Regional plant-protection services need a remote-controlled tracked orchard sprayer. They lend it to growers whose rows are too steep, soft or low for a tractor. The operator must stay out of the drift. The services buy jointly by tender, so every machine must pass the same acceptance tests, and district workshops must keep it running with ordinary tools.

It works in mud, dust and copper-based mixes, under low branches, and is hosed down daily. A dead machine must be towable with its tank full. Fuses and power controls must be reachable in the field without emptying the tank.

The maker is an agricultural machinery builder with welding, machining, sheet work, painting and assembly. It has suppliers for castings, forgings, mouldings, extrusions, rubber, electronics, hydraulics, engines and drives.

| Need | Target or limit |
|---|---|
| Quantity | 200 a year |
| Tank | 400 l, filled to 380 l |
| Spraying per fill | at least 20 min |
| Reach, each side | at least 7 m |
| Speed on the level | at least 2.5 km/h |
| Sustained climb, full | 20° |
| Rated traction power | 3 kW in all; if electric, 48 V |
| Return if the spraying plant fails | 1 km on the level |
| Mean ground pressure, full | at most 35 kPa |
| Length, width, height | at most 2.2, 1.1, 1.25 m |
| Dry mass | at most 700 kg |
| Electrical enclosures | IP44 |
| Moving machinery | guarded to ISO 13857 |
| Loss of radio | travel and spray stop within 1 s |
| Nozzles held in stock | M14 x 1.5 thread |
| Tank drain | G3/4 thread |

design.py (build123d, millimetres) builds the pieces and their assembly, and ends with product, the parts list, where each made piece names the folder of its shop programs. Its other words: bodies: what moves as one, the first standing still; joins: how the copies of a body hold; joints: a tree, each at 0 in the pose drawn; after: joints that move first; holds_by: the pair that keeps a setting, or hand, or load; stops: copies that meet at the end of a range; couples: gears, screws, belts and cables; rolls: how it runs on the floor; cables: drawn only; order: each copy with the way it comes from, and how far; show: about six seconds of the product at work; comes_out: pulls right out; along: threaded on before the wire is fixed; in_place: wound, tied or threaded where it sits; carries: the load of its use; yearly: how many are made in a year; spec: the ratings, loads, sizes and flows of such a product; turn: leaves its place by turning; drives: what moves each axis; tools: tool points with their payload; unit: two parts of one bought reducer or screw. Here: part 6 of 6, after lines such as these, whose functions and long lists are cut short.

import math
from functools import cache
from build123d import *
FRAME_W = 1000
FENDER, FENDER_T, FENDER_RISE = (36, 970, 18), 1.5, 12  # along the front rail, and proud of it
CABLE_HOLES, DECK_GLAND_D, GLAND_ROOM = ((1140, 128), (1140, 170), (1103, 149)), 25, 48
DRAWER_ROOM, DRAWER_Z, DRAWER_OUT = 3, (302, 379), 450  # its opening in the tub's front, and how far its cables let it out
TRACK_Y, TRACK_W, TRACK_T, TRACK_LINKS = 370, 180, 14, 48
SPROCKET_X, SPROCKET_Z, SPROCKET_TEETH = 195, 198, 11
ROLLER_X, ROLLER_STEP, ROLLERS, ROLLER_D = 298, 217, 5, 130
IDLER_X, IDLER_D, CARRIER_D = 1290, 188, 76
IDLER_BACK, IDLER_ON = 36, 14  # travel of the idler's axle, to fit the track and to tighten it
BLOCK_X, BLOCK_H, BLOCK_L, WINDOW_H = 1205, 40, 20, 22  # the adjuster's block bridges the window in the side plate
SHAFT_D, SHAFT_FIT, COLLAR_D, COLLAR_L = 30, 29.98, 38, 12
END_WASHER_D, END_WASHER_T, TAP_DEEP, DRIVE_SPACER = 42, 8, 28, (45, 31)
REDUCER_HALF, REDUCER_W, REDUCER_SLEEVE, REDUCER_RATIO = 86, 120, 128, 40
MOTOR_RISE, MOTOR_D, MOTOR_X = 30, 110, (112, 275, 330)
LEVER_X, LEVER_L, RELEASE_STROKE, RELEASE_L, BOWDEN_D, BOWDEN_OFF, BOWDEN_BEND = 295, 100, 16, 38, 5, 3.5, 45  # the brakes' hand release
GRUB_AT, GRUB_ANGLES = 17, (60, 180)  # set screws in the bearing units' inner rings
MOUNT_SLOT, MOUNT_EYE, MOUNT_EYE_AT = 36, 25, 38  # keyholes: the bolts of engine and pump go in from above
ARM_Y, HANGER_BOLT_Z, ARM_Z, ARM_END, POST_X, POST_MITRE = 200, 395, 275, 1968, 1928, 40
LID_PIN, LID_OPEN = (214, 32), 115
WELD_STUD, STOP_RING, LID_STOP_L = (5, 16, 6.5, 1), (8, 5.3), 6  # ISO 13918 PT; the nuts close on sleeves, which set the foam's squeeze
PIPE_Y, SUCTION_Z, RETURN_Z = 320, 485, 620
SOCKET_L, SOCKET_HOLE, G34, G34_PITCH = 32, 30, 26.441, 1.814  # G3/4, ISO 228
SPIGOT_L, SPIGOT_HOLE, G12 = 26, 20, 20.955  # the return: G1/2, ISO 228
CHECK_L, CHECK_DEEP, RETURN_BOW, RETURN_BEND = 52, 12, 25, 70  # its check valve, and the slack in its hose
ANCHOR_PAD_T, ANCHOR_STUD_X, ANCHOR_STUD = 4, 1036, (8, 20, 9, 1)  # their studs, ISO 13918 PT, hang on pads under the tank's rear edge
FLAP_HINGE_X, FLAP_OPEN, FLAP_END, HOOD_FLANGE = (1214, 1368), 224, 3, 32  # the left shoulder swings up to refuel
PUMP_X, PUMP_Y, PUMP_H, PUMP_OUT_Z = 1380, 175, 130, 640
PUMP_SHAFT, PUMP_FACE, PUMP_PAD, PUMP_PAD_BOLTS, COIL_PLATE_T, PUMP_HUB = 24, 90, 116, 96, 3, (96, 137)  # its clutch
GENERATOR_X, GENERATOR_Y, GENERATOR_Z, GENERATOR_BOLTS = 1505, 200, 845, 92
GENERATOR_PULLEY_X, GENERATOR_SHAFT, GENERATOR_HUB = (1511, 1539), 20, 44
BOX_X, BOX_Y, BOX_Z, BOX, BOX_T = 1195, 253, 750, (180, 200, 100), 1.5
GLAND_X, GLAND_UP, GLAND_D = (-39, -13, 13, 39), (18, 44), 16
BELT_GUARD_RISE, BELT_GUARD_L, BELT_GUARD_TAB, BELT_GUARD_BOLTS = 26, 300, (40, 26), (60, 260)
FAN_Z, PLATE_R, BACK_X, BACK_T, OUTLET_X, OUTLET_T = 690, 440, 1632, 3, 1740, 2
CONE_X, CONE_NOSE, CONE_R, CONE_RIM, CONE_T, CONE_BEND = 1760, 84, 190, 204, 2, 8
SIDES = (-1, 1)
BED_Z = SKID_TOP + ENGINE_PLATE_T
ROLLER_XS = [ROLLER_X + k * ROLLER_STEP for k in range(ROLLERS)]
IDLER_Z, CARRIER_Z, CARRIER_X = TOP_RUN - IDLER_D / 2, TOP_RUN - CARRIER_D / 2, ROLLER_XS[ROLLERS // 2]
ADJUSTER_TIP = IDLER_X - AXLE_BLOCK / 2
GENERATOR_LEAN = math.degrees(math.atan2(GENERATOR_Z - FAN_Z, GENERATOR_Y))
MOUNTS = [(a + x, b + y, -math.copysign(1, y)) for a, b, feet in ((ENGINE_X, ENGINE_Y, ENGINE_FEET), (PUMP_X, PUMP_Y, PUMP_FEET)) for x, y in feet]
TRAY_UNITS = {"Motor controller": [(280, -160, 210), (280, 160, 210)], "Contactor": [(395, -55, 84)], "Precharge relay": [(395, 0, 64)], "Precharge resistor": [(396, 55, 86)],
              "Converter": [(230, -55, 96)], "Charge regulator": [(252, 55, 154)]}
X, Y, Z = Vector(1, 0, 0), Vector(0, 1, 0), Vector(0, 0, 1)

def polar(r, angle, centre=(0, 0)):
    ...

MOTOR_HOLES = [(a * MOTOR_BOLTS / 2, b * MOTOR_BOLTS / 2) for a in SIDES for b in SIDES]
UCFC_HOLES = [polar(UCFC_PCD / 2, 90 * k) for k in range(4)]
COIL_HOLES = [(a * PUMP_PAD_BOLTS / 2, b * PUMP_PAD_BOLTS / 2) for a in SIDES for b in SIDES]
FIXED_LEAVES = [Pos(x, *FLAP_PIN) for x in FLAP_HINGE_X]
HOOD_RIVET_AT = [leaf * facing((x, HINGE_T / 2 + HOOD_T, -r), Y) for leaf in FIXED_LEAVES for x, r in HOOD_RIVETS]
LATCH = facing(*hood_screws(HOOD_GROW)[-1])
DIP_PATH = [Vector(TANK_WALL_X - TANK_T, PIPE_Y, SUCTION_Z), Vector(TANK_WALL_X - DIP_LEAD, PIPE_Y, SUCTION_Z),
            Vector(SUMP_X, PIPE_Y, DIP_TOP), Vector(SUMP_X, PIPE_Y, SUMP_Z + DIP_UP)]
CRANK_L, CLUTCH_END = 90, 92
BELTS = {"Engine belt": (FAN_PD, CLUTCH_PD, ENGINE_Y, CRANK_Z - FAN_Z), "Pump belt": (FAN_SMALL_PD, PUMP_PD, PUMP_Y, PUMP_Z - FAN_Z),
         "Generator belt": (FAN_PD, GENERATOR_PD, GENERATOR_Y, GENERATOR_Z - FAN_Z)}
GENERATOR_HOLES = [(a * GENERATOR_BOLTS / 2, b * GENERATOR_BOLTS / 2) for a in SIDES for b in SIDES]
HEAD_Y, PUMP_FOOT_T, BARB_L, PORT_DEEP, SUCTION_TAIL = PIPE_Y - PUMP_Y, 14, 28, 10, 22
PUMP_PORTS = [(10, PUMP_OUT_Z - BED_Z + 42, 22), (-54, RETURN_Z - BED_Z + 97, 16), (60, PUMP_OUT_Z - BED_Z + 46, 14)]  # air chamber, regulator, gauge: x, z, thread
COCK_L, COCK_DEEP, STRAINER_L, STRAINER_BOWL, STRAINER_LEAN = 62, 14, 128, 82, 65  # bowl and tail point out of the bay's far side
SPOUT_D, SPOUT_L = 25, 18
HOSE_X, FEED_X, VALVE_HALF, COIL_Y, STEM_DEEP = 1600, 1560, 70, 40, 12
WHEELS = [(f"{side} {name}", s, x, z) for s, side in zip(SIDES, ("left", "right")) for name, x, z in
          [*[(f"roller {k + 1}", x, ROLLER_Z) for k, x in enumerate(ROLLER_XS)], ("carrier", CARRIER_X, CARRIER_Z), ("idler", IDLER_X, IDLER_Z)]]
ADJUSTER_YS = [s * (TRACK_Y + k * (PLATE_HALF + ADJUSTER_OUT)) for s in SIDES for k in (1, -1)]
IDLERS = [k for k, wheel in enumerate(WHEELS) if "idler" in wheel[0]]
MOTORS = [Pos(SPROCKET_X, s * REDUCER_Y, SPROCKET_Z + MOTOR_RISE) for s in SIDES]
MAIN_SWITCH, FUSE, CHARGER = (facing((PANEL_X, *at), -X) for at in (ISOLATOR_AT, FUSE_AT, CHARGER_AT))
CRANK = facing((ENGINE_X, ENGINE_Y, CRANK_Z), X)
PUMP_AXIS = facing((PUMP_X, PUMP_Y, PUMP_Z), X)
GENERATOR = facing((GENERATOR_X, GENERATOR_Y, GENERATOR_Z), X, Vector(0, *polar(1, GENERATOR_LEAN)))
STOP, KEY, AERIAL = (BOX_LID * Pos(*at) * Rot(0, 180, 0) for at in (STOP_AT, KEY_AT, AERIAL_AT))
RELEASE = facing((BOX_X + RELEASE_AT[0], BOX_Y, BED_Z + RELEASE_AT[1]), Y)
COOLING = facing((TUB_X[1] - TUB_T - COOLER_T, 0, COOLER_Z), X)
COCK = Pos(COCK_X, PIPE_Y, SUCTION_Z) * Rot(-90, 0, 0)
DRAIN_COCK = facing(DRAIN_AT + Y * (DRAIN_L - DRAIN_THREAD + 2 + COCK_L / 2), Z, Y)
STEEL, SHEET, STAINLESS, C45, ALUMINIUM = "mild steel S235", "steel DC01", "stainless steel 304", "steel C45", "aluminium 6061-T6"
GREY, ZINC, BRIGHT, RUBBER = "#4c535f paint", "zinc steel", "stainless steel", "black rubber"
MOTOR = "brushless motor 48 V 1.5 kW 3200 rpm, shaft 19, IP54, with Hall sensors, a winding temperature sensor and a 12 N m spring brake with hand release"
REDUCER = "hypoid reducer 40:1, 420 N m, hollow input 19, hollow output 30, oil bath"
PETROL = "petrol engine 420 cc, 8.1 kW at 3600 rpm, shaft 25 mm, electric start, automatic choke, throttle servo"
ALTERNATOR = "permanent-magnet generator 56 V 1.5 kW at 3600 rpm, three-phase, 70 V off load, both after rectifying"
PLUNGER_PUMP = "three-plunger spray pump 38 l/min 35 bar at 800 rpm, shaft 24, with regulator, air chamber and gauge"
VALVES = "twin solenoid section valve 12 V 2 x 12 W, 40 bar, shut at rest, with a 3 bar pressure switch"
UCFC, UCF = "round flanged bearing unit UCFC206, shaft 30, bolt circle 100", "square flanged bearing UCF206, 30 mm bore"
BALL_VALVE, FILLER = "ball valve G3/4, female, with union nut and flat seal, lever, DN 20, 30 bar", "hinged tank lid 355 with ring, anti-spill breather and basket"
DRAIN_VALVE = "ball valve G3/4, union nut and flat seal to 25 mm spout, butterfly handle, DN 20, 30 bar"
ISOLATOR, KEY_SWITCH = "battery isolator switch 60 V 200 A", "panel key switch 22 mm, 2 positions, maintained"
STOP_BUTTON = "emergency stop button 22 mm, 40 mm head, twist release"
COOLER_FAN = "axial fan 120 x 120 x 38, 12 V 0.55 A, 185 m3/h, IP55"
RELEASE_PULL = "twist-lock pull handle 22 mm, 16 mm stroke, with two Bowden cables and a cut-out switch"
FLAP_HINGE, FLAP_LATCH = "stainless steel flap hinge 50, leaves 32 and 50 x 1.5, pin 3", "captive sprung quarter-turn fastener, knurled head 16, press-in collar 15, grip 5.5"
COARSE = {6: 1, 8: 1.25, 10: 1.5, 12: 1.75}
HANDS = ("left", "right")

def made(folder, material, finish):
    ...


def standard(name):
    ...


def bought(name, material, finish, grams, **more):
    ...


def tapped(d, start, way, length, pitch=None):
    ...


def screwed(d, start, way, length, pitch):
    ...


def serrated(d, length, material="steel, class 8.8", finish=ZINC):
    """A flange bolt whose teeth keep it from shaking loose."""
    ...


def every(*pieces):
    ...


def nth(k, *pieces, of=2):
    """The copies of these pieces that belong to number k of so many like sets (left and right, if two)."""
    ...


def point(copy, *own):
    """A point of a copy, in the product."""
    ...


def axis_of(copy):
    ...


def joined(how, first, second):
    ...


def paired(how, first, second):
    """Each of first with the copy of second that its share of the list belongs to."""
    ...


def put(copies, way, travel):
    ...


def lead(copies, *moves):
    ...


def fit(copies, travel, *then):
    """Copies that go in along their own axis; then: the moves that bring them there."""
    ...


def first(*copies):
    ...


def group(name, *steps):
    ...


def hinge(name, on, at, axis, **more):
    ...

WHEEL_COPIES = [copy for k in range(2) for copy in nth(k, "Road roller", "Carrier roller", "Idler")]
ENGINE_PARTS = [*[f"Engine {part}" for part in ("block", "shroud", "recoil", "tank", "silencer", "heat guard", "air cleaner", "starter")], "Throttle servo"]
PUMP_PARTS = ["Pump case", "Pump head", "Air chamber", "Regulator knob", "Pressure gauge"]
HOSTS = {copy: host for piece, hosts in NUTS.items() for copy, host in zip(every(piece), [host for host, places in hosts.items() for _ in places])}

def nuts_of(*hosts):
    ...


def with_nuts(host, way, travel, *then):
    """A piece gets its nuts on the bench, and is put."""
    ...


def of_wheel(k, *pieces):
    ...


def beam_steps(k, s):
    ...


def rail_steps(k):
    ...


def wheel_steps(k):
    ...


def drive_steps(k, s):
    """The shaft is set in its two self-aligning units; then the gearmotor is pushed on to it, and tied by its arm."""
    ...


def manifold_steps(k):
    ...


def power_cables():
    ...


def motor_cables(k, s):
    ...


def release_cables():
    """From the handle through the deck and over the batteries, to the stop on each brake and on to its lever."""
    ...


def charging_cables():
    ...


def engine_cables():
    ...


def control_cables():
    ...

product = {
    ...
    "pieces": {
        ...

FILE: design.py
        "Tray hook": made("tray_hook", STEEL, GREY),
        "Drawer front": made("drawer_front", STEEL, GREY),
        "Drawer gasket": made("drawer_gasket", "foam", RUBBER),
        "Battery pillar": made("battery_pillar", STEEL, GREY),
        "Battery pad": made("battery_pad", "foam", RUBBER),
        "Torque lug": made("torque_lug", STEEL, GREY),
        "Torque arm": made("torque_arm", STEEL, ZINC),
        "Shaft seal": made("shaft_seal", "foam", RUBBER),
        "Bolt keeper": made("bolt_keeper", STEEL, GREY),
        "Lug sleeve": made("lug_sleeve", STEEL, GREY),
        "Tank washer": made("tank_washer", STAINLESS, BRIGHT),
        "Flap": made("flap", SHEET, GREY),
        "Flap rest": made("flap_rest", STEEL, GREY),
        "Filler seat": made("filler_seat", STAINLESS, BRIGHT),
        "Hoop anchor": made("hoop_anchor", STEEL, GREY),
        "Anchor pad": made("anchor_pad", STAINLESS, BRIGHT),
        "Hatch screw": standard("ISO4762 M5x10"),
        "Axle washer": standard("ISO7089 M16"),
        "Adjuster screw": standard("ISO4017 M12x90"),
        "Adjuster nut": standard("ISO4035 M12"),
        "Reducer screw": serrated(10, 20),
        "Motor screw": standard("ISO4762 M8x25"),
        "Isolator screw": standard("ISO4762 M5x10"),
        "Fuse screw": standard("ISO4762 M5x10"),
        "Sprocket bolt": serrated(10, 30),
        "Drive bearing bolt": standard("ISO4017 M10x30"),
        "Drive bearing nut": standard("ISO7040 M10"),
        "Inner bearing bolt": standard("ISO4017 M10x30"),
        "Inner bearing nut": standard("ISO7040 M10"),
        "Torque bolt": standard("ISO4017 M10x50"),
        "Torque washer": standard("ISO7089 M10"),
        "Torque nut": standard("ISO7040 M10"),
        "Carrier bolt": serrated(6, 16),
        "End bolt": serrated(10, 25),
        "Battery bolt": serrated(8, 16),
        "Drawer screw": standard("ISO4762 M5x16"),
        "Unit screw": standard("ISO4762 M5x10"),
        "Cooler screw": standard("ISO4762 M4x20"),
        "Cooler nut": standard("ISO10511 M4"),
        "Skid bolt": serrated(8, 50),
        "Skid rear bolt": standard("ISO4017 M8x80"),
        "Skid nut": standard("ISO7040 M8"),
        "Skid washer": standard("ISO7089 M8"),
        "Mount washer": standard("ISO7089 M10"),
        "Mount nut": standard("ISO7040 M10"),
        "Coil bolt": serrated(6, 16),
        "Strap bolt": serrated(6, 12),
        "Back plate bolt": standard("ISO4017 M10x50"),
        "Back plate nut": standard("ISO7040 M10"),
        "Fan bearing bolt": serrated(10, 35),
        "Hub bolt": standard("ISO4017 M6x50"),
        "Hub nut": standard("ISO7040 M6"),
        "Arm bolt": standard("ISO4017 M10x80"),
        "Arm nut": standard("ISO7040 M10"),
        "Outlet bolt": serrated(8, 16),
        "Guard bolt": serrated(6, 12),
        "Generator bolt": serrated(8, 16),
        "Generator end bolt": serrated(8, 20),
        "Bracket washer": standard("ISO7089 M8"),
        "Bracket bolt": standard("ISO4017 M8x20"),
        "Bracket nut": standard("ISO7040 M8"),
        "Belt guard bolt": serrated(6, 10),
        "Foot bolt": serrated(8, 25),
        "Lug bolt": serrated(8, 45),
        "Hoop bolt": serrated(6, 16),
        "Hood bolt": serrated(6, 10),
        "Hood rear bolt": serrated(6, 10),
        "Cheek bolt": serrated(8, 16),
        "Stand bolt": serrated(6, 16),
        "Lid bolt": standard("ISO4017 M6x12"),
        "Set screw": standard("ISO4026 M6x6"),
        "Stem nut": standard("ISO4035 M14x1.5"),
        "Board screw": standard("ISO7045 M3x6"),
        "Anchor stud": bought("weld stud M8 x 20, ISO 13918 PT, stainless A2", STAINLESS, BRIGHT, 7, threads=[screwed(8, (0, 0, 2), Z, ANCHOR_STUD[1] - 2, COARSE[8])]),
        "Anchor nut": standard("ISO7040 M8"),
        "Filler stud": bought("weld stud M5 x 16, ISO 13918 PT, stainless A2", STAINLESS, BRIGHT, 2.2, threads=[screwed(5, (0, 0, 2), Z, WELD_STUD[1] - 2, 0.8)]),
        "Filler spacer": bought("stainless round spacer M5 x 6, plain, outside 8", STAINLESS, BRIGHT, 1.3),
        "Filler washer": {"bought": "ISO7089 M5", "material": STAINLESS, "finish": "blackened steel"},
        "Filler nut": {"bought": "ISO7040 M5", "material": STAINLESS, "finish": "blackened steel"},
        "Drawer spacer": bought("stainless round spacer M5 x 4, plain, outside 8", STAINLESS, BRIGHT, 0.9),
        "Hinge rivet": {"bought": "RIVET 4x3", "finish": GREY},
        "Flap magnet": {"bought": "MAGNET 20x5"},
        "Small clinch nut": {"bought": "CLINCH M5"},
        "Large clinch nut": {"bought": "CLINCH M6"},
        "Valve bolt": serrated(6, 12, STAINLESS, BRIGHT),
        "Standoff": {"bought": "STANDOFF M3x10"},
        "Wheel bearing outer": {"bought": "BEARING 6204"},
        "Wheel bearing inner": {"bought": "BEARING 6204"},
        "Axle nut": bought("all-metal self-locking nut M16, DIN 980", "steel, class 8", ZINC, 36, threads=[tapped(16, (0, 0, 0), Z, 16, 2)]),
        "Weld nut": bought("hexagon weld nut M8, DIN 929", "mild steel S235", GREY, 6, threads=[tapped(8, (0, 0, -0.9), Z, 7.4)]),
        "Mount bolt": bought("carriage bolt M10 x 40, short square neck, ISO 8678", "steel, class 8.8", ZINC, 37, threads=[screwed(10, (0, 0, -14), -Z, 26, 1.5)]),
        "Wheel shim": bought("shim ring 20 x 28 x 0.5, steel, DIN 988", "steel strip, cold rolled", "steel", 1),
        "Lid seal": bought("bonded seal M6, 6.7 x 11 x 1, nitrile, 400 bar", "zinc steel", ZINC, 0.3),
        "Main breaker": bought("thermal circuit breaker 60 V 40 A, push to reset, M12 neck with boot", "PA6", "black plastic", 35, threads=[screwed(12, (0, 0, 0), Z, 11, 1)]),
        "Small breaker": bought("thermal circuit breaker 32 V 20 A, push to reset, M12 neck with boot", "PA6", "black plastic", 35, threads=[screwed(12, (0, 0, 0), Z, 11, 1)]),
        "Cooler frame": bought(COOLER_FAN, "PBT-GF30", "black plastic", 180),
        "Cooler rotor": bought(COOLER_FAN, "PBT-GF30", "black plastic", 124),
        "Vent filter": bought("louvred vent filter for a 120 mm fan, with fleece mat and gasket, IP54", "ABS", "black plastic", 95),
        "Drive key": bought("parallel key DIN6885 A 8 x 7 x 70", "steel C45", "steel", 30),
        "Pulley key": bought("parallel key DIN6885 A 8 x 7 x 50", "steel C45", "steel", 21),
        "Impeller key": bought("parallel key DIN6885 A 8 x 7 x 32", "steel C45", "steel", 13),
        "Pump key": bought("parallel key DIN6885 A 8 x 7 x 32", "steel C45", "steel", 13),
        "Generator key": bought("parallel key DIN6885 A 6 x 6 x 20", "steel C45", "steel", 5),
        "Deck gland": bought("cable gland M25 x 1.5 with a three-hole insert, IP68", "PA6", "black plastic", 20, threads=[screwed(DECK_GLAND_D, (0, 0, 0), -Z, 10, 1.5)]),
        "Deck gland nut": bought("gland locknut M25 x 1.5", "PA6", "black plastic", 3, threads=[tapped(DECK_GLAND_D, (0, 0, 0), Z, 6, 1.5)]),
        "Tub drain": bought("rubber drain grommet with a duckbill, for a 10 mm hole, 3 mm panel", "rubber", RUBBER, 1, flexible=True),
        "Track": bought("rubber track belt 180 x 60 x 48, steel cords and forged cores", "rubber", RUBBER, 17000, flexible=True),
        "Reducer case": bought(REDUCER, "cast aluminium", "aluminium", 5800, threads=[tapped(10, (x, s * REDUCER_W / 2, z), Y * -s, 21) for s in SIDES for x, z in UCFC_HOLES]
                               + [tapped(8, (MOTOR_X[0], y, MOTOR_RISE + z), -X, 16) for y, z in MOTOR_HOLES]),
        "Reducer input": bought(REDUCER, "steel", "steel", 230),
        "Reducer output": bought(REDUCER, "steel", "steel", 2600),
        "Motor stator": bought(MOTOR, "aluminium", "black paint", 5200),
        "Motor rotor": bought(MOTOR, "steel", "steel", 2700),
        "Motor brake": bought(MOTOR, "steel", "black paint", 1500),
        "Brake lever": bought(MOTOR, "steel", ZINC, 110),
        "Torque bush": bought("rubber-metal bush 10 x 25 x 20/24, 2 kN radial", "steel", "blackened steel", 45),
        "Release body": bought(RELEASE_PULL, "zinc", ZINC, 85, threads=[screwed(22, (0, 0, 0), -Z, 13, 1.5)]),
        "Release handle": bought(RELEASE_PULL, "steel", "red paint", 70),
        "Drive bearing housing": bought(UCFC, "cast iron", GREY, 950),
        "Drive bearing outer": bought(UCFC, "bearing steel 100Cr6 with rubber seals", "blackened steel", 170),
        "Drive bearing inner": bought(UCFC, "bearing steel 100Cr6", "blackened steel", 140, threads=[tapped(6, (*polar(SHAFT_D / 2, a), GRUB_AT), Vector(*polar(1, a)), 4.8) for a in GRUB_ANGLES]),
        "Fan bearing housing": bought(UCF, "cast iron", "green paint", 800),
        "Fan bearing outer": bought(UCF, "bearing steel 100Cr6 with rubber seals", "blackened steel", 170),
        "Fan bearing inner": bought(UCF, "bearing steel 100Cr6", "blackened steel", 140, threads=[tapped(6, (*polar(SHAFT_D / 2, a), GRUB_AT), Vector(*polar(1, a)), 4.8) for a in GRUB_ANGLES]),
        "Battery": bought("sealed lead-acid traction battery 12 V 58 Ah", "ABS", "dark green plastic", 16000),
        "Starter battery": bought("sealed lead-acid starter battery 12 V 11 Ah, 230 A cold cranking", "ABS", "black plastic", 3900),
        "Motor controller": bought("brushless motor controller 48 V 90 A peak, Hall, temperature and enable inputs, brake output, IP65", "aluminium", "aluminium", 1100),
        "Contactor": bought("sealed DC contactor 48 V 200 A, coil 12 V 6 W", "PA6", "black plastic", 420),
        "Precharge relay": bought("sealed DC relay 60 V 10 A, coil 12 V 1 W, flange mount", "PA6", "black plastic", 50),
        "Precharge resistor": bought("aluminium-clad resistor 33 ohm 100 W", "aluminium", "aluminium", 150),
        "Main fuse": bought("bolt-down fuse 150 A 58 V in a sealed through-panel holder, IP66", "PA6", "black plastic", 160),
        "Converter": bought("DC-DC converter 48 V to 13.8 V 15 A, fused", "aluminium", "aluminium", 280),
        "Charge regulator": bought("three-phase rectifier and buck-boost charge regulator, 25 to 100 V in, input limited to 27 A, 56.4 V 27 A out, float stage, over-voltage cut-off, fused", "aluminium", "aluminium", 900),
        "Isolator": bought(ISOLATOR, "PA6", "black plastic", 150),
        "Isolator key": bought(ISOLATOR, "PA6", "red plastic", 10),
        "Charging socket": bought("capped charging socket 58 V 15 A, 3 poles, M22", "PA6", "black plastic", 30, threads=[screwed(22, (0, 0, 0), -Z, 14, 1.5)]),
        "Panel nut": bought("panel nut M22 x 1.5", "PA6", "grey plastic", 4, threads=[tapped(22, (0, 0, 0), Z, 6, 1.5)]),
        "Engine block": bought(PETROL, "cast aluminium", "aluminium", 23200),
        "Engine shroud": bought(PETROL, "steel", "#d0141e paint", 1600),
        "Engine recoil": bought(PETROL, "steel", "black paint", 900),
        "Engine tank": bought(PETROL, "steel", "#d0141e paint", 1700),
        "Engine silencer": bought(PETROL, "steel", "black paint", 2200),
        "Engine heat guard": bought(PETROL, "steel", ZINC, 500),
        "Engine air cleaner": bought(PETROL, "PP", "black plastic", 700),
        "Engine starter": bought(PETROL, "steel", "bright steel", 1900),
        "Throttle servo": bought(PETROL, "aluminium", "aluminium", 180),
        "Crankshaft": bought(PETROL, "forged steel", "steel", 520, threads=[tapped(10, (0, 0, CRANK_L), -Z, 28)]),
        "Clutch": bought("centrifugal clutch pulley, 25 mm bore, two A grooves of 100, engages at 1800 rpm", "steel", "#12663c paint", 3400),
        "Engine belt": bought("cogged V-belt AX, 13 x 8, inside length 900", "rubber", RUBBER, 100, flexible=True),
        "Pump belt": bought("cogged V-belt AX, 13 x 8, inside length 914", "rubber", RUBBER, 100, flexible=True),
        "Generator belt": bought("cogged V-belt AX, 13 x 8, inside length 875", "rubber", RUBBER, 95, flexible=True),
        "Generator case": bought(ALTERNATOR, "aluminium", "black paint", 4600, threads=[tapped(8, (*at, 0), -Z, 16) for at in GENERATOR_HOLES]),
        "Generator rotor": bought(ALTERNATOR, "steel", "steel", 2400, threads=[tapped(8, (0, 0, GENERATOR_PULLEY_X[1] - GENERATOR_X - 1), -Z, 22)]),
        "Pump case": bought(PLUNGER_PUMP, "cast aluminium", "dark red paint", 5100, threads=[tapped(6, (PUMP_FACE, y, PUMP_H + z), -X, 15) for y, z in COIL_HOLES]),
        "Pump head": bought(PLUNGER_PUMP, "brass", "brass", 3400, threads=[tapped(d, (x, 0, z), -Z, PORT_DEEP + 3, 1.5) for x, z, d in PUMP_PORTS]),
        "Air chamber": bought(PLUNGER_PUMP, "stainless steel 304", BRIGHT, 450, threads=[screwed(PUMP_PORTS[0][2], (0, 0, 0), -Z, PORT_DEEP, 1.5)]),
        "Regulator knob": bought(PLUNGER_PUMP, "PA6", "red plastic", 40, threads=[screwed(PUMP_PORTS[1][2], (0, 0, -PORT_DEEP), Z, PORT_DEEP + 8, 1.5)]),
        "Pressure gauge": bought(PLUNGER_PUMP, "stainless steel 304", BRIGHT, 130, threads=[screwed(PUMP_PORTS[2][2], (0, 0, 0), -Z, PORT_DEEP, 1.5)]),
        "Pump crank": bought(PLUNGER_PUMP, "forged steel", "steel", 400, threads=[tapped(10, (0, 0, PUMP_HUB[1] - 1), -Z, TAP_DEEP)]),
        "Pump coil": bought("field coil 12 V 30 W for a pump clutch, on its plate", "steel", ZINC, 900),
        "Pump pulley": bought("electromagnetic clutch pulley 60 N m, 24 mm bore, two A grooves of 241", "steel", "black paint", 4200),
        "Fan guard": bought("wire fan guard for a 620 duct, 10 mm gaps", "steel", ZINC, 1500),
        "Throat guard": bought("motor-side wire fan guard for a 620 duct, 10 mm gaps, 230 opening", "steel", "black paint", 1350),
        "Nozzle": bought("brass swivel spray nozzle with tap and seal, M14 x 1.5, 1.0 mm ceramic disc, 1.6 l/min at 25 bar", "brass", "brass", 150, threads=[tapped(14, (0, 0, 0), Z, STEM_DEEP, 1.5)]),
        "Feed elbow": bought("swivel hose elbow M14 x 1.5 with seal, to 12 mm, 60 bar", "stainless steel 304", BRIGHT, 60, threads=[tapped(14, (0, 0, 0), Z, STEM_DEEP, 1.5)]),
        "Flush cap": bought("blanking cap M14 x 1.5 with seal", "stainless steel 304", BRIGHT, 22, threads=[tapped(14, (0, 0, 0), Z, STEM_DEEP, 1.5)]),
        "Valve block": bought(VALVES, "stainless steel 304", "blackened steel", 1900),
        "Suction clip": bought("spring band hose clip 27, 12 wide", "spring steel", ZINC, 8, flexible=True),
        "Return clip": bought("worm-drive hose clip 16 to 25, 9 wide, DIN 3017", STAINLESS, BRIGHT, 7, flexible=True),
        "Section hose": bought("spray hose assembly 12 x 19, 60 bar, crimped ends", "rubber NBR", RUBBER, 130, flexible=True),
        "Pressure hose": bought("spray hose assembly 12 x 19, 60 bar, crimped ends, 490 long", "rubber NBR", RUBBER, 150, flexible=True),
        "Suction hose": bought("wire-reinforced suction hose 20 x 27", "rubber NBR", RUBBER, 130, flexible=True),
        "Return hose": bought("braided hose 16 x 22", "rubber NBR", RUBBER, 85, flexible=True),
        "Check valve": bought("spring check valve G1/2, union nut and flat seal to 16 mm hose tail, opens at 0.2 bar, FKM seat", "brass", "nickel", 160,
                              threads=[tapped(G12, (0, 0, 0), Z, CHECK_DEEP, G34_PITCH)]),
        "Cock body": bought(BALL_VALVE, "brass", "nickel", 260, threads=[tapped(G34, (s * COCK_L / 2, 0, 0), X * -s, COCK_DEEP, G34_PITCH) for s in SIDES]),
        "Cock handle": bought(BALL_VALVE, "stainless steel 304", "red paint", 70),
        "Drain body": bought(DRAIN_VALVE, "brass", "nickel", 320, threads=[tapped(G34, (-COCK_L / 2, 0, 0), X, COCK_DEEP, G34_PITCH)]),
        "Drain handle": bought(DRAIN_VALVE, "stainless steel 304", "red paint", 60),
        "Strainer": bought("angle suction strainer G3/4 to 20 mm hose, 50 mesh", "PP", "black plastic", 180, threads=[screwed(G34, (0, 0, 0), -X, COCK_DEEP, G34_PITCH)]),
        "Filler ring": bought(FILLER, "PP", "black plastic", 420),
        "Filler lid": bought(FILLER, "PP", "black plastic", 620),
        "Lid arm": bought(FILLER, "PP", "#e8242c plastic", 170),
        "Filler basket": bought(FILLER, "PP", "white plastic", 310),
        "Hinge fixed leaf": bought(FLAP_HINGE, STAINLESS, BRIGHT, 24),
        "Hinge moving leaf": bought(FLAP_HINGE, STAINLESS, BRIGHT, 21),
        "Latch collar": bought(FLAP_LATCH, "steel", ZINC, 4),
        "Latch stud": bought(FLAP_LATCH, "steel", ZINC, 15),
        "Lid pillar": bought("hexagon standoff M6 x 100, male-female, 10 across flats", "steel", ZINC, 66, threads=[screwed(6, (0, 0, 0), -Z, 8, 1), tapped(6, (0, 0, BOX[2]), -Z, 16)]),
        "Receiver": bought("2.4 GHz radio receiver 5 V, 8 channels, S.BUS, fail-safe, 300 m", "ABS", "black plastic", 25),
        "Gland": bought("cable gland M16 x 1.5, cable 5 to 9 mm, IP68", "PA6", "black plastic", 9, threads=[screwed(GLAND_D, (0, 0, 0), -Z, 8, 1.5)]),
        "Gland nut": bought("gland locknut M16 x 1.5", "PA6", "black plastic", 2, threads=[tapped(GLAND_D, (0, 0, 0), Z, 5, 1.5)]),
        "Stop body": bought(STOP_BUTTON, "PA6", "yellow plastic", 14, threads=[screwed(22, (0, 0, 0), -Z, 13, 1.5)]),
        "Stop head": bought(STOP_BUTTON, "PA6", "red plastic", 14),
        "Stop contacts": bought(STOP_BUTTON, "PA6", "grey plastic", 28),
        "Key switch body": bought(KEY_SWITCH, "PA6", "black plastic", 12, threads=[screwed(22, (0, 0, 0), -Z, 13, 1.5)]),
        "Key switch lock": bought(KEY_SWITCH, "zinc", "chrome", 24),
        "Key switch contacts": bought(KEY_SWITCH, "PA6", "grey plastic", 28),
        "Aerial": bought("2.4 GHz whip aerial on an M12 bulkhead mount", "PA6", "black plastic", 40, threads=[screwed(12, (0, 0, 0), -Z, 10, 1)]),
        "Neck nut": bought("panel nut M12 x 1", "brass", "nickel", 3, threads=[tapped(12, (0, 0, 0), Z, 4, 1)]),
    },
    "bodies": {
        "chassis": every("Tub"),
        **{wheel[0]: [WHEEL_COPIES[k], *of_wheel(k, "Wheel bearing outer")] for k, wheel in enumerate(WHEELS)},
        **{f"{hand} sprocket": [*nth(k, "Sprocket", "Sprocket hub", "Sprocket bolt", "Drive shaft", "Drive spacer", "Reducer spacer", "Drive key", "Reducer output", "Drive bearing inner"),
                                *nth(k, "Set screw", of=3), f"End washer-{k + 1}", f"End bolt-{k + 1}"] for k, hand in enumerate(HANDS)},
        **{f"{hand} rotor": nth(k, "Motor rotor", "Reducer input") for k, hand in enumerate(HANDS)},
        **{f"{hand} tensioner": [*nth(n, "Idler axle", "Axle block"), *of_wheel(IDLERS[n], "Bearing sleeve", "Wheel bearing inner", "Wheel spacer", "Wheel shim", "Axle washer", "Axle nut")]
           for n, hand in enumerate(HANDS)},
        **{f"adjuster {k + 1}": nth(k, "Adjuster screw", "Adjuster nut", of=4) for k in range(4)},
        "engine": ["Crankshaft-1", "Clutch-1", "Pulley key-1", "End washer-3", "End bolt-3"],
        "fan": [*every("Fan shaft", "Fan pulley", "Fan bearing inner", "Impeller key", "Hub disc", "Blade", "Hub bolt", "Hub nut"),
                "Pulley key-2", "End washer-4", "End washer-5", "End bolt-4", "End bolt-5", *nth(2, "Set screw", of=3)],
        "pump": [*every("Pump crank", "Pump pulley", "Pump key"), "End washer-6", "End bolt-6"], "cooler": every("Cooler rotor"),
        "generator": every("Generator rotor", "Generator pulley", "Generator key", "Generator washer", "Generator end bolt"),
        "lid": every("Filler lid", "Lid arm"),
        "flap": every("Flap", "Hinge moving leaf", "Latch collar") + every("Hinge rivet")[len(HOOD_RIVET_AT):], "latch": every("Latch stud"),
        "release": every("Release handle"), **{f"{hand} brake lever": nth(k, "Brake lever") for k, hand in enumerate(HANDS)},
        "cock": every("Cock handle"), "drain": every("Drain handle"),
        "isolator": every("Isolator key"), "key": every("Key switch lock"), "stop button": every("Stop head"),
    },
    "joins": [
        # Chassis: MIG fillet and plug welds
        *[weld for k in range(2) for weld in joined("weld", nth(k, "Beam top", "Beam tie"), nth(k, "Side plate"))],
        *paired("weld", every("Adjuster block"), every("Side plate")),
        *joined("weld", every("Tub front", "Tub rear", "Cross tube", "Tray runner", "Battery tray", "Nose brace", "Tow eye", "Deck bearer", "Rear bearer", "Deck"), every("Tub")),
        ["Cowl-1", "Tub front-1", "weld"], ["Fender-1", "Front rail-2", "weld"], ["Drawer front-1", "Electrics tray-1", "weld"],
        *joined("weld", every("Tow eye"), ["Front rail-1"]), *paired("weld", every("Bumper"), every("Tow eye")), *paired("weld", every("Bumper"), every("Side rail")[::2]),
        *joined("weld", every("Torque lug"), ["Cross tube-1"]), *paired("weld", every("Battery pillar"), every("Cross tube")),
        *paired("weld", every("Tray hook"), every("Tray runner")), *paired("weld", every("Nose brace"), every("Side plate")[1::2]),
        *joined("weld", every("Cross tube"), every("Side plate")[1::2]),
        *joined("weld", every("Deck bearer", "Rear bearer", "Skid bracket", "Skid tab") + ["Front rail-1"], every("Deck")),
        *joined("weld", every("Deck bearer", "Rear bearer", "Deck") + ["Front rail-1"], every("Side rail")[::2]),
        *joined("weld", ["Front rail-2"], every("Side rail")[1::2]),
        *[weld for k in range(2) for weld in joined("weld", nth(k, "Corner post") + every("Rail post")[2 * k:2 * k + 2], nth(k, "Side rail"))],
        *joined("weld", every("Rail post")[4:], every("Front rail")),
        *paired("weld", every("Skid bracket"), every("Rail post")[4:]),
        *joined("weld", every("Tank bearer"), every("Hatch")),
        *[[nut, host, "weld" if nut.startswith("Weld") else "press"] for nut, host in HOSTS.items()],
        # Skid and fan housing: MIG
        *joined("weld", every("Skid front", "Skid cross", "Skid rear", "Engine plate", "Belt floor"), every("Skid side")),
        *joined("weld", every("Hanger"), every("Skid rear")),
        *joined("weld", every("Bolt keeper"), every("Skid cross")[1:]), *joined("weld", every("Lug sleeve"), every("Skid front")),
        *joined("weld", every("Skid cross", "Starter tray"), every("Engine plate")),
        *joined("weld", every("Box stand"), every("Stand foot")), *joined("weld", every("Hoop anchor"), every("Hoop")),
        *joined("weld", every("Outlet stay", "Closure", "Bearing pillar", "Deflector cone", "Fan rib", "Flap rest"), every("Back plate")),  # the pillars are only tacked
        *joined("weld", every("Fan rib"), every("Deflector cone")),
        *joined("weld", every("Outlet plate", "Duct flange", "Duct post"), every("Duct")),
        *paired("weld", every("Duct arm"), every("Duct post")),
        *paired("weld", every("Small crush sleeve"), every("Skid side") * 3),
        *paired("weld", every("Large crush sleeve"), every("Skid rear") * 4 + every("Hanger", "Hanger", "Duct arm") + every("Rear bearer") * 2),
        # Tank and manifolds: TIG, leak tested
        *joined("weld", every("Tank belly", "Tank wall", "Baffle"), every("Tank shell", "Right tank shell")),
        *joined("weld", every("Right tank shell"), every("Tank shell")),
        ["Sump floor-1", "Sump-1", "weld"], ["Drain nipple-1", "Right tank shell-1", "weld"],
        *joined("weld", every("Filler stud", "Right tank shell", "Tank shell"), every("Filler seat")),
        *paired("weld", every("Anchor stud"), every("Anchor pad")), *paired("weld", every("Anchor pad"), every("Tank shell", "Right tank shell")),
        *joined("weld", every("Sparge plug", "Return spigot", "Baffle"), every("Sparge pipe")),
        *joined("weld", ["Tank socket-1", "Baffle-2"], every("Dip tube")),
        *joined("weld", every("Tank wall", "Baffle", "Front rib", "Tank lug", "Sump"), every("Tank belly")),
        *joined("weld", every("Tank foot", "Rear rib", "Return spigot", "Tank socket"), every("Tank wall")),
        *[weld for piece in ("Manifold plug", "Nozzle nipple", "Manifold stem") for weld in paired("weld", every(piece), every("Left manifold", "Right manifold"))],
        *paired("glue", every("Tank pad"), every("Skid front", "Tank bearer", "Skid side")),
        ["Box gasket-1", "Box lid-1", "glue"], ["Hatch gasket-1", "Hatch-1", "glue"],
        *joined("glue", every("Drawer gasket", "Drawer spacer"), every("Drawer front")), *joined("glue", every("Shaft seal"), every("Tub")),
        *paired("glue", every("Battery pad"), every("Battery clamp")), ["Flap magnet-1", "Flap rest-1", "glue"],
        *paired("press", every("Torque bush"), every("Torque lug")), ["Latch collar-1", "Flap-1", "press"],
        *paired("press", every("Wheel bearing outer"), WHEEL_COPIES),
        *joined("press", every("Standoff"), every("Control box")),
        *joined("snap", every("Tub drain"), every("Tub")),
        *paired("clamp", every("Suction clip", "Return clip"), every("Suction hose", "Return hose")),
        *joined("press", every("Suction hose"), every("Strainer", "Pump head")),  # pushed over the hose tails
        *joined("press", every("Return hose"), every("Check valve", "Pump head")),
        *joined("crimp", every("Pressure hose"), every("Valve block", "Pump head")),
        *joined("crimp", every("Section hose"), every("Valve block")),
        *paired("crimp", every("Section hose"), every("Feed elbow")),
    ],
    "joints": [
        *[hinge(f"{hand} sprocket", "chassis", (SPROCKET_X, s * TRACK_Y, SPROCKET_Z), -Y) for s, hand in zip(SIDES, HANDS)],
        *[hinge(f"{hand} rotor", "chassis", motor.position, X) for motor, hand in zip(MOTORS, HANDS)],
        # Its lock nut is drawn as one with it; with the nut run back it also goes IDLER_ON further in, pushing the axle
        *[{"name": f"adjuster {k + 1}", "type": "screw", "on": "chassis", "moves": f"adjuster {k + 1}", "at": [BLOCK_X, y, IDLER_Z], "axis": [1, 0, 0],
           "pitch": 1.75, "range": [-360 * (ADJUSTER_TIP - BLOCK_X + 1) / 1.75, 0], "comes_out": True} for k, y in enumerate(ADJUSTER_YS)],
        *[{"name": f"{hand} tensioner", "type": "slide", "on": "chassis", "moves": f"{hand} tensioner", "at": [IDLER_X, s * TRACK_Y, IDLER_Z], "axis": [1, 0, 0],
           "range": [-IDLER_BACK, IDLER_ON], "after": {f"adjuster {2 * k + n}": -360 * IDLER_BACK / 1.75 for n in (1, 2)},
           "holds_by": [nth(k, "Axle block")[0], nth(k, "Side plate")[0]]} for k, (s, hand) in enumerate(zip(SIDES, HANDS))],
        *[hinge(name, name.replace("idler", "tensioner") if "idler" in name else "chassis", (x, s * TRACK_Y, z), -Y) for name, s, x, z in WHEELS],
        hinge("engine", "chassis", CRANK.position, X),
        hinge("fan", "chassis", (CONE_X, 0, FAN_Z), X),
        hinge("pump", "chassis", PUMP_AXIS.position, X),
        hinge("generator", "chassis", GENERATOR.position, X),
        hinge("cooler", "chassis", COOLING.position, X),
        # The lid locks in its ring by a short twist on the arm's hub, which is drawn fast
        hinge("lid", "chassis", point("Filler ring-1", LID_PIN[0], 0, LID_PIN[1]), Y, range=[0, LID_OPEN], holds_by="hand"),

        hinge("flap", "chassis", FIXED_LEAVES[0].position, -X, range=[0, FLAP_OPEN], after={"latch": 90}, holds_by="hand"),
        hinge("latch", "flap", LATCH.position, axis_of("Latch stud-1"), range=[0, 90], holds_by=["Latch stud-1", "Latch collar-1"]),
        # Pulled with 150 N, the handle frees both brakes for towing; the twist that locks it out is left off
        hinge("release", "chassis", RELEASE.position, Y, range=[0, RELEASE_STROKE], holds_by=["Release handle-1", "Release body-1"]) | {"type": "slide"},
        *[hinge(f"{hand} brake lever", "chassis", point(f"Brake lever-{k + 1}", LEVER_X, 0, 0), Z * s, range=[0, math.degrees(RELEASE_STROKE / LEVER_L)])
          for k, (s, hand) in enumerate(zip(SIDES, HANDS))],
        hinge("cock", "chassis", COCK.position, -Y, range=[0, 90], holds_by=["Cock handle-1", "Cock body-1"]),
        hinge("drain", "chassis", DRAIN_COCK.position, Z, range=[0, 90], holds_by=["Drain handle-1", "Drain body-1"]),
        hinge("isolator", "chassis", MAIN_SWITCH.position, X, range=[0, 90], holds_by=["Isolator key-1", "Isolator-1"]),
        hinge("key", "chassis", KEY.position, Y, range=[0, 90], holds_by=["Key switch lock-1", "Key switch body-1"]),
        hinge("stop button", "chassis", STOP.position, -Y, range=[0, 5], holds_by=["Stop head-1", "Stop body-1"]) | {"type": "slide"},
    ],
    "stops": [{"joint": "lid", "at": LID_OPEN, "between": ["Lid arm-1", "Filler ring-1"]}, {"joint": "flap", "at": FLAP_OPEN, "between": ["Flap-1", "Hood bolt-1"]}],
    "couples": [
        *[{"follows": f"{hand} rotor", "drive": f"{hand} sprocket", "ratio": REDUCER_RATIO, "between": nth(k, "Reducer input", "Reducer output"), "unit": True} for k, hand in enumerate(HANDS)],
        *[{"follows": name, "drive": f"{HANDS[s > 0]} sprocket", "between": [copy, *nth(s > 0, "Sprocket")], "belt": nth(s > 0, "Track")[0]} for (name, s, _, _), copy in zip(WHEELS, WHEEL_COPIES)],
        # The clutch's hub and drum are drawn as one; below 1800 rpm the drum, and all that it drives, stands still
        {"follows": "fan", "drive": "engine", "between": ["Fan pulley-1", "Clutch-1"], "belt": "Engine belt-1"},
        # The pump turns only while its clutch is fed, so the generator also charges with an empty tank
        {"follows": "pump", "drive": "fan", "between": ["Pump pulley-1", "Fan pulley-1"], "belt": "Pump belt-1"},
        {"follows": "generator", "drive": "fan", "between": ["Generator pulley-1", "Fan pulley-1"], "belt": "Generator belt-1"},
        *[{"follows": f"{hand} brake lever", "drive": "release", "ratio": math.degrees(1 / LEVER_L), "cable": True} for hand in HANDS],
    ],
    # Full, 980 kg: 50 N m a sprocket on the level, 195 in a spot turn, 220 up 20 degrees; the motors bear the last two for minutes, then their controllers derate
    # The engine's 8.1 kW: fan 3.1, pump 1.9 at 25 bar, generator 1.8, belts 0.4. The pump's 38 l/min: nozzles 16, sparge pipe 22
    "drives": [
        *[{"joint": f"{hand} sprocket", "by": nth(k, "Motor stator", "Motor rotor"), "rated": 165, "peak": 400, "speed": 480, "brake": True} for k, hand in enumerate(HANDS)],
        {"joint": "engine", "by": ["Engine block-1", "Crankshaft-1"], "rated": 21.5, "peak": 25, "speed": 21600},
    ],
    "tools": [{"on": "Tank belly-1", "at": [560, 0, 700], "payload_kg": 400}],
    "rolls": {"along": [-1, 0, 0], "wheels": [[wheel[0], copy] for wheel, copy in zip(WHEELS, WHEEL_COPIES) if wheel[2] in ROLLER_XS[::ROLLERS - 1]], "driven_by": "left roller 1"},
    # Supply rails
    #   48 V traction: four 12 V 58 Ah blocks in series > 150 A fuse > isolator > contactor > both controllers; 25 mm2, branches 16 mm2, 90 A peak each
    #   Precharge: a relay and 33 ohm across the contactor, 1.7 A at most. The controllers' 60 mA at rest drop 2 V, so a flat pack of 42 V brings them to 40;
    #   the board closes the contactor once their voltage is over 38 V and has stopped rising
    #   56 V charge: generator, 1.5 kW, 28 to 70 V, three-core 4 mm2 > buck-boost regulator, 100 V and 27 A in at most, up to 27 A to 56.4 V (2.35 V a cell), then 54.4 V
    #   > 40 A breaker > isolator's battery side; 6 mm2. The input limit spares generator and lead, so the charge falls with the throttle
    #   The charging socket, 15 A, shares this breaker, so with the isolator off no source reaches the contactor
    #   Converter: isolator's load side > a second 40 A breaker; 6 mm2
    #   12 V: starter battery, 11 Ah > starter (16 mm2, 120 A), and > 20 A breaker > 15 A converter (2.5 mm2) and control board (10 A fuse, key switch)
    #   The board's two supply leads are sheathed singles of 1.25 mm2 for 105 C, the most that its JST VH contacts take
    #   5 V: regulator on the board, 2 A > processor, receiver, throttle servo
    # Loads
    #   each track motor: its controller, three 10 mm2 phases; its Hall and temperature sensors and spring brake: the same controller, eight-core lead
    #   each controller: enable, throttle, reverse, brake, speed pulse and its own voltage from and to the board, seven-core lead
    #   contactor coil, 0.5 A, and beside it the tub's fan, 0.55 A: low-side switch on the board, through the release handle's switch, so nothing drives
    #   with the brakes freed by hand; without power the brakes close. The precharge relay's coil, 0.1 A, shares the three-core lead
    #   section valves, 1 A each; pump clutch, 2.5 A; starter and ignition relays on the engine; throttle servo: one output of the board each
    #   pressure switch: an input of the board, in the valves' five-core lead; after 5 s without pressure the pump's clutch drops
    #   the stop button lies in the feed of contactor, precharge relay, both enable inputs, valves, pump clutch and relays
    # The board's JST XH plugs are keyed by their ways: pump clutch 2; servo and receiver, 5 V with one pin-out, 3; engine relays 4 (1 to 3 wired);
    #   valves 5; contactor 6 (1 to 3 wired); controllers 7
    # Ring lugs, boots and plugs at the ends, and the ties that hold the runs to bearers and hoop, are left off
    "cables": [*power_cables(), *motor_cables(0, -1), *motor_cables(1, 1), *release_cables(), *charging_cables(), *engine_cables(), *control_cables()],
    "order": [
        # The chassis is welded in a jig, then coated
        *first("Tub-1"), *put(every("Battery tray", "Tub rear"), Z, 400), *with_nuts("Tub front-1", Z, 400), *put(every("Cowl"), -X, 40),
        *[step for k, hand in enumerate(HANDS) for step in group(f"{hand} runner", first(*nth(k, "Tray runner")), put(nth(k, "Tray hook"), Z, 40)) + put([f"@{hand} runner"], Z, 400)],
        *put(every("Cross tube"), Y, 650), *put(every("Battery pillar", "Torque lug"), Z, 320), *[step for k, s in enumerate(SIDES) for step in put(nth(k, "Nose brace", "Tow eye"), Y * s, 60)],
        *[step for k, s in enumerate(SIDES) for step in beam_steps(k, s) + put([f"@{HANDS[k]} beam"], Y * s, 60)],
        *put(every("Deck bearer", "Rear bearer"), Z, 60), *fit(every("Large crush sleeve")[10:], 40),
        *with_nuts("Deck-1", Z, 40), *put(["Front rail-1"], -X, 40),
        *[step for k, s in enumerate(SIDES) for step in rail_steps(k) + put([f"@{HANDS[k]} rail"], Y * s, 60)],
        *put(every("Rail post")[4:], Z, 250), *put(["Front rail-2"], Z, 60), *put(every("Bumper", "Fender"), -X, 120), *put(every("Skid bracket", "Skid tab"), Z, 250),
        # Running gear; cap screws and set screws go in with medium thread locker, which is not drawn
        *[step for k in range(4) for step in group(f"adjuster {k + 1}", first(f"Adjuster screw-{k + 1}"), put([f"Adjuster nut-{k + 1}"], X, 100))
          + lead([f"@adjuster {k + 1}"], X * -71, Z * -300)],
        *[step for k, s in enumerate(SIDES) for step in drive_steps(k, s)],
        *[step for k, s in enumerate(SIDES) for step in put(nth(k, "Carrier bracket"), Y * s, 220)], *fit(every("Carrier bolt"), 110, X * 800),
        *[step for k in range(len(WHEELS)) for step in wheel_steps(k)],
        *[{"put": [track], "in_place": "wound"} for track in every("Track")],  # endless, levered on with the idler run back
        # Fan and filter in the tub's rear wall, glands and drain
        *put(every("Deck gland"), Z, 250), *fit(every("Deck gland nut"), 45, X * -200, Z * 400), *put(every("Tub drain"), -Z, 50),
        *lead(every("Cooler frame", "Cooler rotor"), X * -300, Z * 400), *fit(every("Vent filter"), 150, Z * -300), *fit(every("Cooler screw"), 400),
        *[step for k, s in enumerate(SIDES) for step in fit(nth(k, "Cooler nut"), 12, Y * s * 30, X * -300, Z * 400)],
        # The skid takes engine and pump on the bench
        *group("skid", first("Skid side-1"), put(every("Skid front", "Skid cross", "Skid rear"), Z, 50), put(["Skid side-2"], Y, 40), put(every("Hanger"), -Z, 40),
               fit(every("Small crush sleeve", "Lug sleeve") + every("Large crush sleeve")[:8], 40), put(every("Bolt keeper"), Z, 40),
               with_nuts("Engine plate-1", Z, 20), put(every("Starter tray", "Belt floor") + ["Tank pad-1"] + every("Tank pad")[5:], Z, 20),
               put(every("Starter battery"), Z, 150), put(every("Battery strap"), Z, 150), fit(every("Strap bolt"), 150),
               group("engine", first(*every(*ENGINE_PARTS, "Crankshaft")), put(["Pulley key-1"], Y, 300), put(["Clutch-1"], X, 110), fit(["End washer-3"], 30), fit(["End bolt-3"], 50)),
               *[lead([bolt], Y * side * MOUNT_EYE_AT, Z * 200) for bolt, (_, _, side) in zip(every("Mount bolt"), MOUNTS)], put(["@engine"], Z, 200),
               *[fit(every(piece)[k:4:2], 18, way) for piece in ("Mount washer", "Mount nut") for k, way in enumerate((Y * -150, Y * 200))],
               group("pump", first(*every(*PUMP_PARTS, "Pump crank")), put(every("Pump shield"), X, 80), put(every("Pump key"), Y, 250), put(every("Pump coil"), X, 80),
                     fit(every("Coil bolt"), 80), put(every("Pump pulley"), X, 80), fit(["End washer-6"], 30), fit(["End bolt-6"], 50)),
               put(["@pump"], Z, 600), fit(every("Mount washer")[4:], 600), fit(every("Mount nut")[4:], 600)),
        *put(["@skid"], Z, 400), *put(every("Packer")[:2] + every("Packer")[3:5], Z, 300), *fit(every("Skid bolt"), 120), *fit(every("Skid nut")[:4], 15, Z * 300),
        *fit(every("Skid rear bolt"), 600), *fit(every("Skid washer"), 450), *fit(every("Skid nut")[4:], 450),
        # The back plate is welded up with pillars, cone and ribs, and coated; it takes bearings, shaft, manifolds, valves and generator on the bench
        *group("back plate", first("Back plate-1"), fit(nuts_of("Back plate-1"), 20), put(every("Outlet stay", "Closure"), X, 130),
               put(every("Bearing pillar"), X, 150), put(every("Deflector cone"), X, 150), put(every("Fan rib"), X, 150), put(every("Flap rest"), -X, 40), fit(every("Flap magnet"), 40),
               put(nth(0, "Fan bearing housing", "Fan bearing outer", "Fan bearing inner"), -X, 30), fit(nth(0, "Fan bearing bolt"), 70),
               put(nth(1, "Fan bearing housing", "Fan bearing outer", "Fan bearing inner"), X, 30), fit(nth(1, "Fan bearing bolt"), 70),
               put(every("Fan shaft"), X, 400), fit(nth(2, "Set screw", of=3), 60), put(["Pulley key-2", "Impeller key-1"], Y, 500), put(every("Fan pulley"), -X, 110), fit(["End washer-4"], 20), fit(["End bolt-4"], 40),
               *[manifold_steps(k) + put([f"@{hand} manifold"], X, 300) for k, hand in enumerate(HANDS)],
               fit(every("Stem nut"), 200), put(every("Feed elbow", "Flush cap"), -X, 200), fit(every("Nozzle"), 120),
               put(every("Valve block"), -X, 200), fit(every("Valve bolt"), 200),
               group("generator", first("Generator bracket-1"), put(every("Generator case", "Generator rotor"), -X, 60), fit(every("Generator bolt"), 150),
                     lead(every("Generator key"), Vector(0, *polar(150, GENERATOR_LEAN))), put(every("Generator pulley"), X, 150), fit(every("Generator washer"), 150), fit(every("Generator end bolt"), 150)),
               put(["@generator"], -X, 200), fit(every("Bracket washer"), 300), fit(every("Bracket bolt"), 300), fit(every("Bracket nut"), 300)),
        *put(["@back plate"], X, 350), *fit(every("Back plate bolt"), 350), *fit(every("Back plate nut")[:4], 22, Z * -400), *fit(every("Back plate nut")[4:], 22, Z * -400),
        *group("outlet", first("Duct-1"), with_nuts("Outlet plate-1", -X, 20), with_nuts("Duct flange-1", X, 20), put(every("Duct post"), -Z, 250), put(every("Duct arm"), -Z, 60),
               fit(every("Large crush sleeve")[8:10], 40), put(every("Throat guard"), -X, 160), fit(every("Guard bolt")[4:], 160)),
        *put(["@outlet"], X, 350), *fit(every("Outlet bolt"), 260), *put(every("Packer")[2::3], -X, 60), *fit(every("Arm bolt"), 350), *fit(every("Arm nut"), 20, Z * -300),
        # The nine blades are matched to 1 g, and the impeller is balanced on its bore to G 6.3
        *group("impeller", first("Hub disc-1"), put(every("Blade"), X, 60), put(["Hub disc-2"], X, 60), fit(every("Hub bolt"), 80), fit(every("Hub nut"), 40)),
        *put(["@impeller"], X, 200), *fit(["End washer-5"], 120), *fit(["End bolt-5"], 150), *put(every("Fan guard"), X, 40), *fit(every("Guard bolt")[:4], 40),
        *[{"put": [belt], "in_place": "wound"} for belt in every(*BELTS)],  # endless, rolled on with the unit slid in
        # Hoses, guards, controls, hood
        *[{"put": [one], "in_place": "threaded"} for one in every("Pressure hose", "Section hose")],
        *lead(every("Belt guard"), Z * 130, Y * -45, Vector(0, *polar(-450, BELT_GUARD_RISE))), *lead(every("Pump guard"), Y * 60, Z * 700), *lead(every("Clutch guard"), Y * -60, Z * 700),
        *fit(every("Belt guard bolt")[:2], 60, Z * 500), *fit(every("Belt guard bolt")[2:], 60, Z * 600),
        *group("hoop", first("Hoop-1"), put(every("Hoop anchor"), -Z, 40), fit(nuts_of("Hoop-1"), 40, X * 60)),
        *put(["@hoop"], Z, 750), *fit(every("Hoop bolt"), 300, X * 60, Z * 500),
        *group("stand", first("Box stand-1"), fit(nuts_of("Box stand-1"), 60), put(every("Stand foot"), -Z, 20), put(every("Small breaker"), -Y, 60), fit(["Neck nut-4"], 30)),
        *put(["@stand"], Z, 700), *fit(every("Stand bolt"), 700), *lead(every("Release body", "Release handle"), Y * 60, X * 30, Y * 240), *fit(["Panel nut-4"], 45, Z * 600),
        *group("control box", first("Control box-1"), put(every("Standoff"), -Y, 20), fit(every("Gland"), 30), fit(every("Gland nut"), 12, Y * 120),
               put(every("Control board", "Receiver"), Y, 120), fit(every("Board screw"), 120)),
        *put(["@control box"], Z, 550), *fit(every("Lid pillar"), 300),
        *group("box lid", first("Box lid-1"), put(every("Box gasket"), -Y, 30), put(every("Stop body", "Stop head"), Y, 30), put(every("Key switch body", "Key switch lock"), Y, 30),
               put(every("Aerial"), Y, 30), fit(every("Panel nut")[1:3] + ["Neck nut-1"], 30), put(every("Stop contacts", "Key switch contacts"), -Y, 30)),
        *put(["@box lid"], Y, 220), *fit(every("Lid seal"), 180), *fit(every("Lid bolt"), 180),
        *group("hood", first("Hood-1"), *[put(nth(k, "Hinge fixed leaf", "Hinge moving leaf"), -Y, 60) for k in range(2)], put(every("Flap"), axis_of("Latch stud-1"), 40),
               fit(every("Hinge rivet"), 10)),
        *put(["@hood"], Z, 350), *fit(every("Hood bolt"), 250), *fit(every("Hood rear bolt"), 190, Z * 100),
        fit(every("Latch collar", "Latch stud"), 30)[0] | {"turn": {"at": list(LATCH.position), "axis": list(axis_of("Latch stud-1")), "angle": 90}},
        # Batteries and hatch go in through the skid, and come out that way with only the empty tank lifted off
        *put(every("Battery"), Z, 1000),
        *[step for k, hand in enumerate(HANDS) for step in group(f"{hand} clamp", first(*nth(k, "Battery clamp")), put(nth(k, "Battery pad"), -Z, 20)) + put([f"@{hand} clamp"], Z, 1000)],
        *fit(every("Battery bolt"), 1000),
        *group("hatch", first("Hatch-1"), put(every("Tank bearer"), Z, 20), put(every("Tank pad")[1:5], Z, 20), put(every("Hatch gasket"), -Z, 40)),
        *lead(["@hatch"], Z * 300, X * -60, Z * 500), *fit(every("Hatch screw"), 800),
        # The tank: four bolts, two nuts under the hood, the drain valve, and the union nuts of cock and check valve
        *group("tank", first("Tank belly-1"), group("sump", first("Sump-1"), put(every("Sump floor"), -Z, 20)),
               put(["@sump"], -Z, 40), put(every("Tank lug"), -Z, 40), lead(every("Front rib"), X * 260, Z * 600), put(every("Tank wall"), Z, 600), put(every("Rear rib"), Z, 600),
               put(every("Return spigot", "Tank foot", "Tank socket"), X, 80), put(every("Dip tube"), Z, 700),
               group("sparge pipe", first("Sparge pipe-1"), fit(every("Sparge plug"), 20)), lead(["@sparge pipe"], Z * 60, Y * 520), put(every("Baffle"), Z, 600),
               put(every("Tank shell"), -Y, 450), put(every("Right tank shell"), Y, 450),  # the baffles are stitched to the sides through the filler's hole
               *[group(f"{hand} pad", first(*nth(k, "Anchor pad")), fit(nth(k, "Anchor stud"), 30)) + put([f"@{hand} pad"], -Z, 30) for k, hand in enumerate(HANDS)],
               put(every("Filler seat"), Z, 20), fit(every("Drain nipple", "Filler stud"), 30), put(every("Lid gasket"), Z, 20), fit(every("Filler spacer"), 20),
               put(every("Filler ring", "Filler lid", "Lid arm", "Filler basket"), Z, 180), fit(every("Filler washer"), 90), fit(every("Filler nut"), 90)),
        *lead(every("Packer")[6:], Z * 10, X * -100, Z * 700), *lead(["@tank"], Z * 220, X * -100, Z * 700),
        *fit(every("Tank washer")[:2], 6, Z * 10, X * -140), *fit(every("Lug bolt"), 140), *[step for k in (2, 3) for step in fit([every("Tank washer")[k]], 30, Y * -200, X * 18, Y * -550)],
        *fit(every("Foot bolt"), 40, X * 14, Y * -750),
        *fit(every("Tank washer")[4:], 170, X * 80, Y * -750), *fit(every("Anchor nut"), 170, X * 80, Y * -750),
        *put(every("Drain body", "Drain handle"), Y, 100), *lead(every("Check valve"), X * 16, Y * 55, Z * 12, X * 50, Y * 200),
        *group("suction", first(*every("Cock body", "Cock handle")), put(every("Strainer"), X, 30)), *lead(["@suction"], X * 16, Z * 24, X * 42, Y * 320),
        *[{"put": [one], "in_place": "threaded"} for one in every("Suction hose", "Return hose")],
        *[{"put": [clip], "in_place": "opened"} for clip in every("Suction clip", "Return clip")],
        *[step for k, s in enumerate(SIDES) for step in lead(nth(k, "Cheek"), Y * s * 5, Z * 700)], *fit(every("Cheek bolt"), 120),
        # The drawer with all the power electrics comes out forward, with the tank full
        *group("drawer", first("Electrics tray-1"), fit(nuts_of("Electrics tray-1"), 20), with_nuts("Drawer front-1", -X, 20),
               put(every("Drawer gasket"), X, 380), put(every("Drawer spacer"), X, 380),
               put(every("Isolator", "Isolator key", "Charging socket", "Main fuse"), -X, 80), fit(every("Isolator screw", "Fuse screw"), 60), fit(["Panel nut-1"], 30, Z * 100),
               lead(every("Main breaker"), X * 45, Z * 100), fit(every("Neck nut")[1:3], 60), put(every(*TRAY_UNITS), Z, 100), fit(every("Unit screw"), 100)),
        *put(["@drawer"], -X, DRAWER_OUT + 30), *fit(every("Drawer screw"), 150),
    ],
    "show": [
        {"move": {"lid": 100, "latch": 90}, "seconds": 0.6}, {"move": {"lid": 0, "flap": 150}, "seconds": 0.7}, {"move": {"flap": 0}, "seconds": 0.5},
        {"move": {"engine": 900, "latch": 0}, "seconds": 0.7},
        {"move": {"engine": 3600, "left sprocket": 400, "right sprocket": 400}, "seconds": 2.4, "steady": True},
        {"move": {"engine": 5400, "left sprocket": 130, "right sprocket": 130}, "seconds": 1.6, "steady": True},
    ],
    "carries": [{"on": ["Tank belly-1"], "newtons": 3900}],
    "spec": {
        "grams": 520000,
        "size": [FENDER[2] + ARM_END, FRAME_W, FAN_Z + PLATE_R], "volts": 48, "watts": 3000, "ip": 44,
        "mates": [["Drain nipple-1", "G3/4"]],
        "loads": [*[{"joint": f"{hand} sprocket", "newton_metres": 400} for hand in HANDS], {"joint": "fan", "newton_metres": 32},
                  {"in": "Left manifold-1", "bar": 35}, {"in": "Right manifold-1", "bar": 35}],
        "flows": [{"of": "water", "bar": 0.1, "in": list(DIP_PATH[-1] + Z * 2), "out": list(point("Pump head-1", -60, 0, SUCTION_Z - BED_Z)), "open": {"cock": 0}, "shut": {"cock": 90}, "bore": 16},
                  {"of": "water", "bar": 0.1, "in": list(point("Drain nipple-1", 0, 0, 8)), "out": list(point("Drain body-1", COCK_L / 2 + SPOUT_L - 2, 0, 0)), "open": {"drain": 90}, "shut": {"drain": 0}, "bore": 16},
                  *[{"of": "water", "bar": 25, "in": list(point("Pump head-1", 60, 0, PUMP_OUT_Z - BED_Z)), "out": list(point(f"Nozzle-{k}", 0, 0, 70)), "bore": 5} for k in (3, 8)]],
    },
}
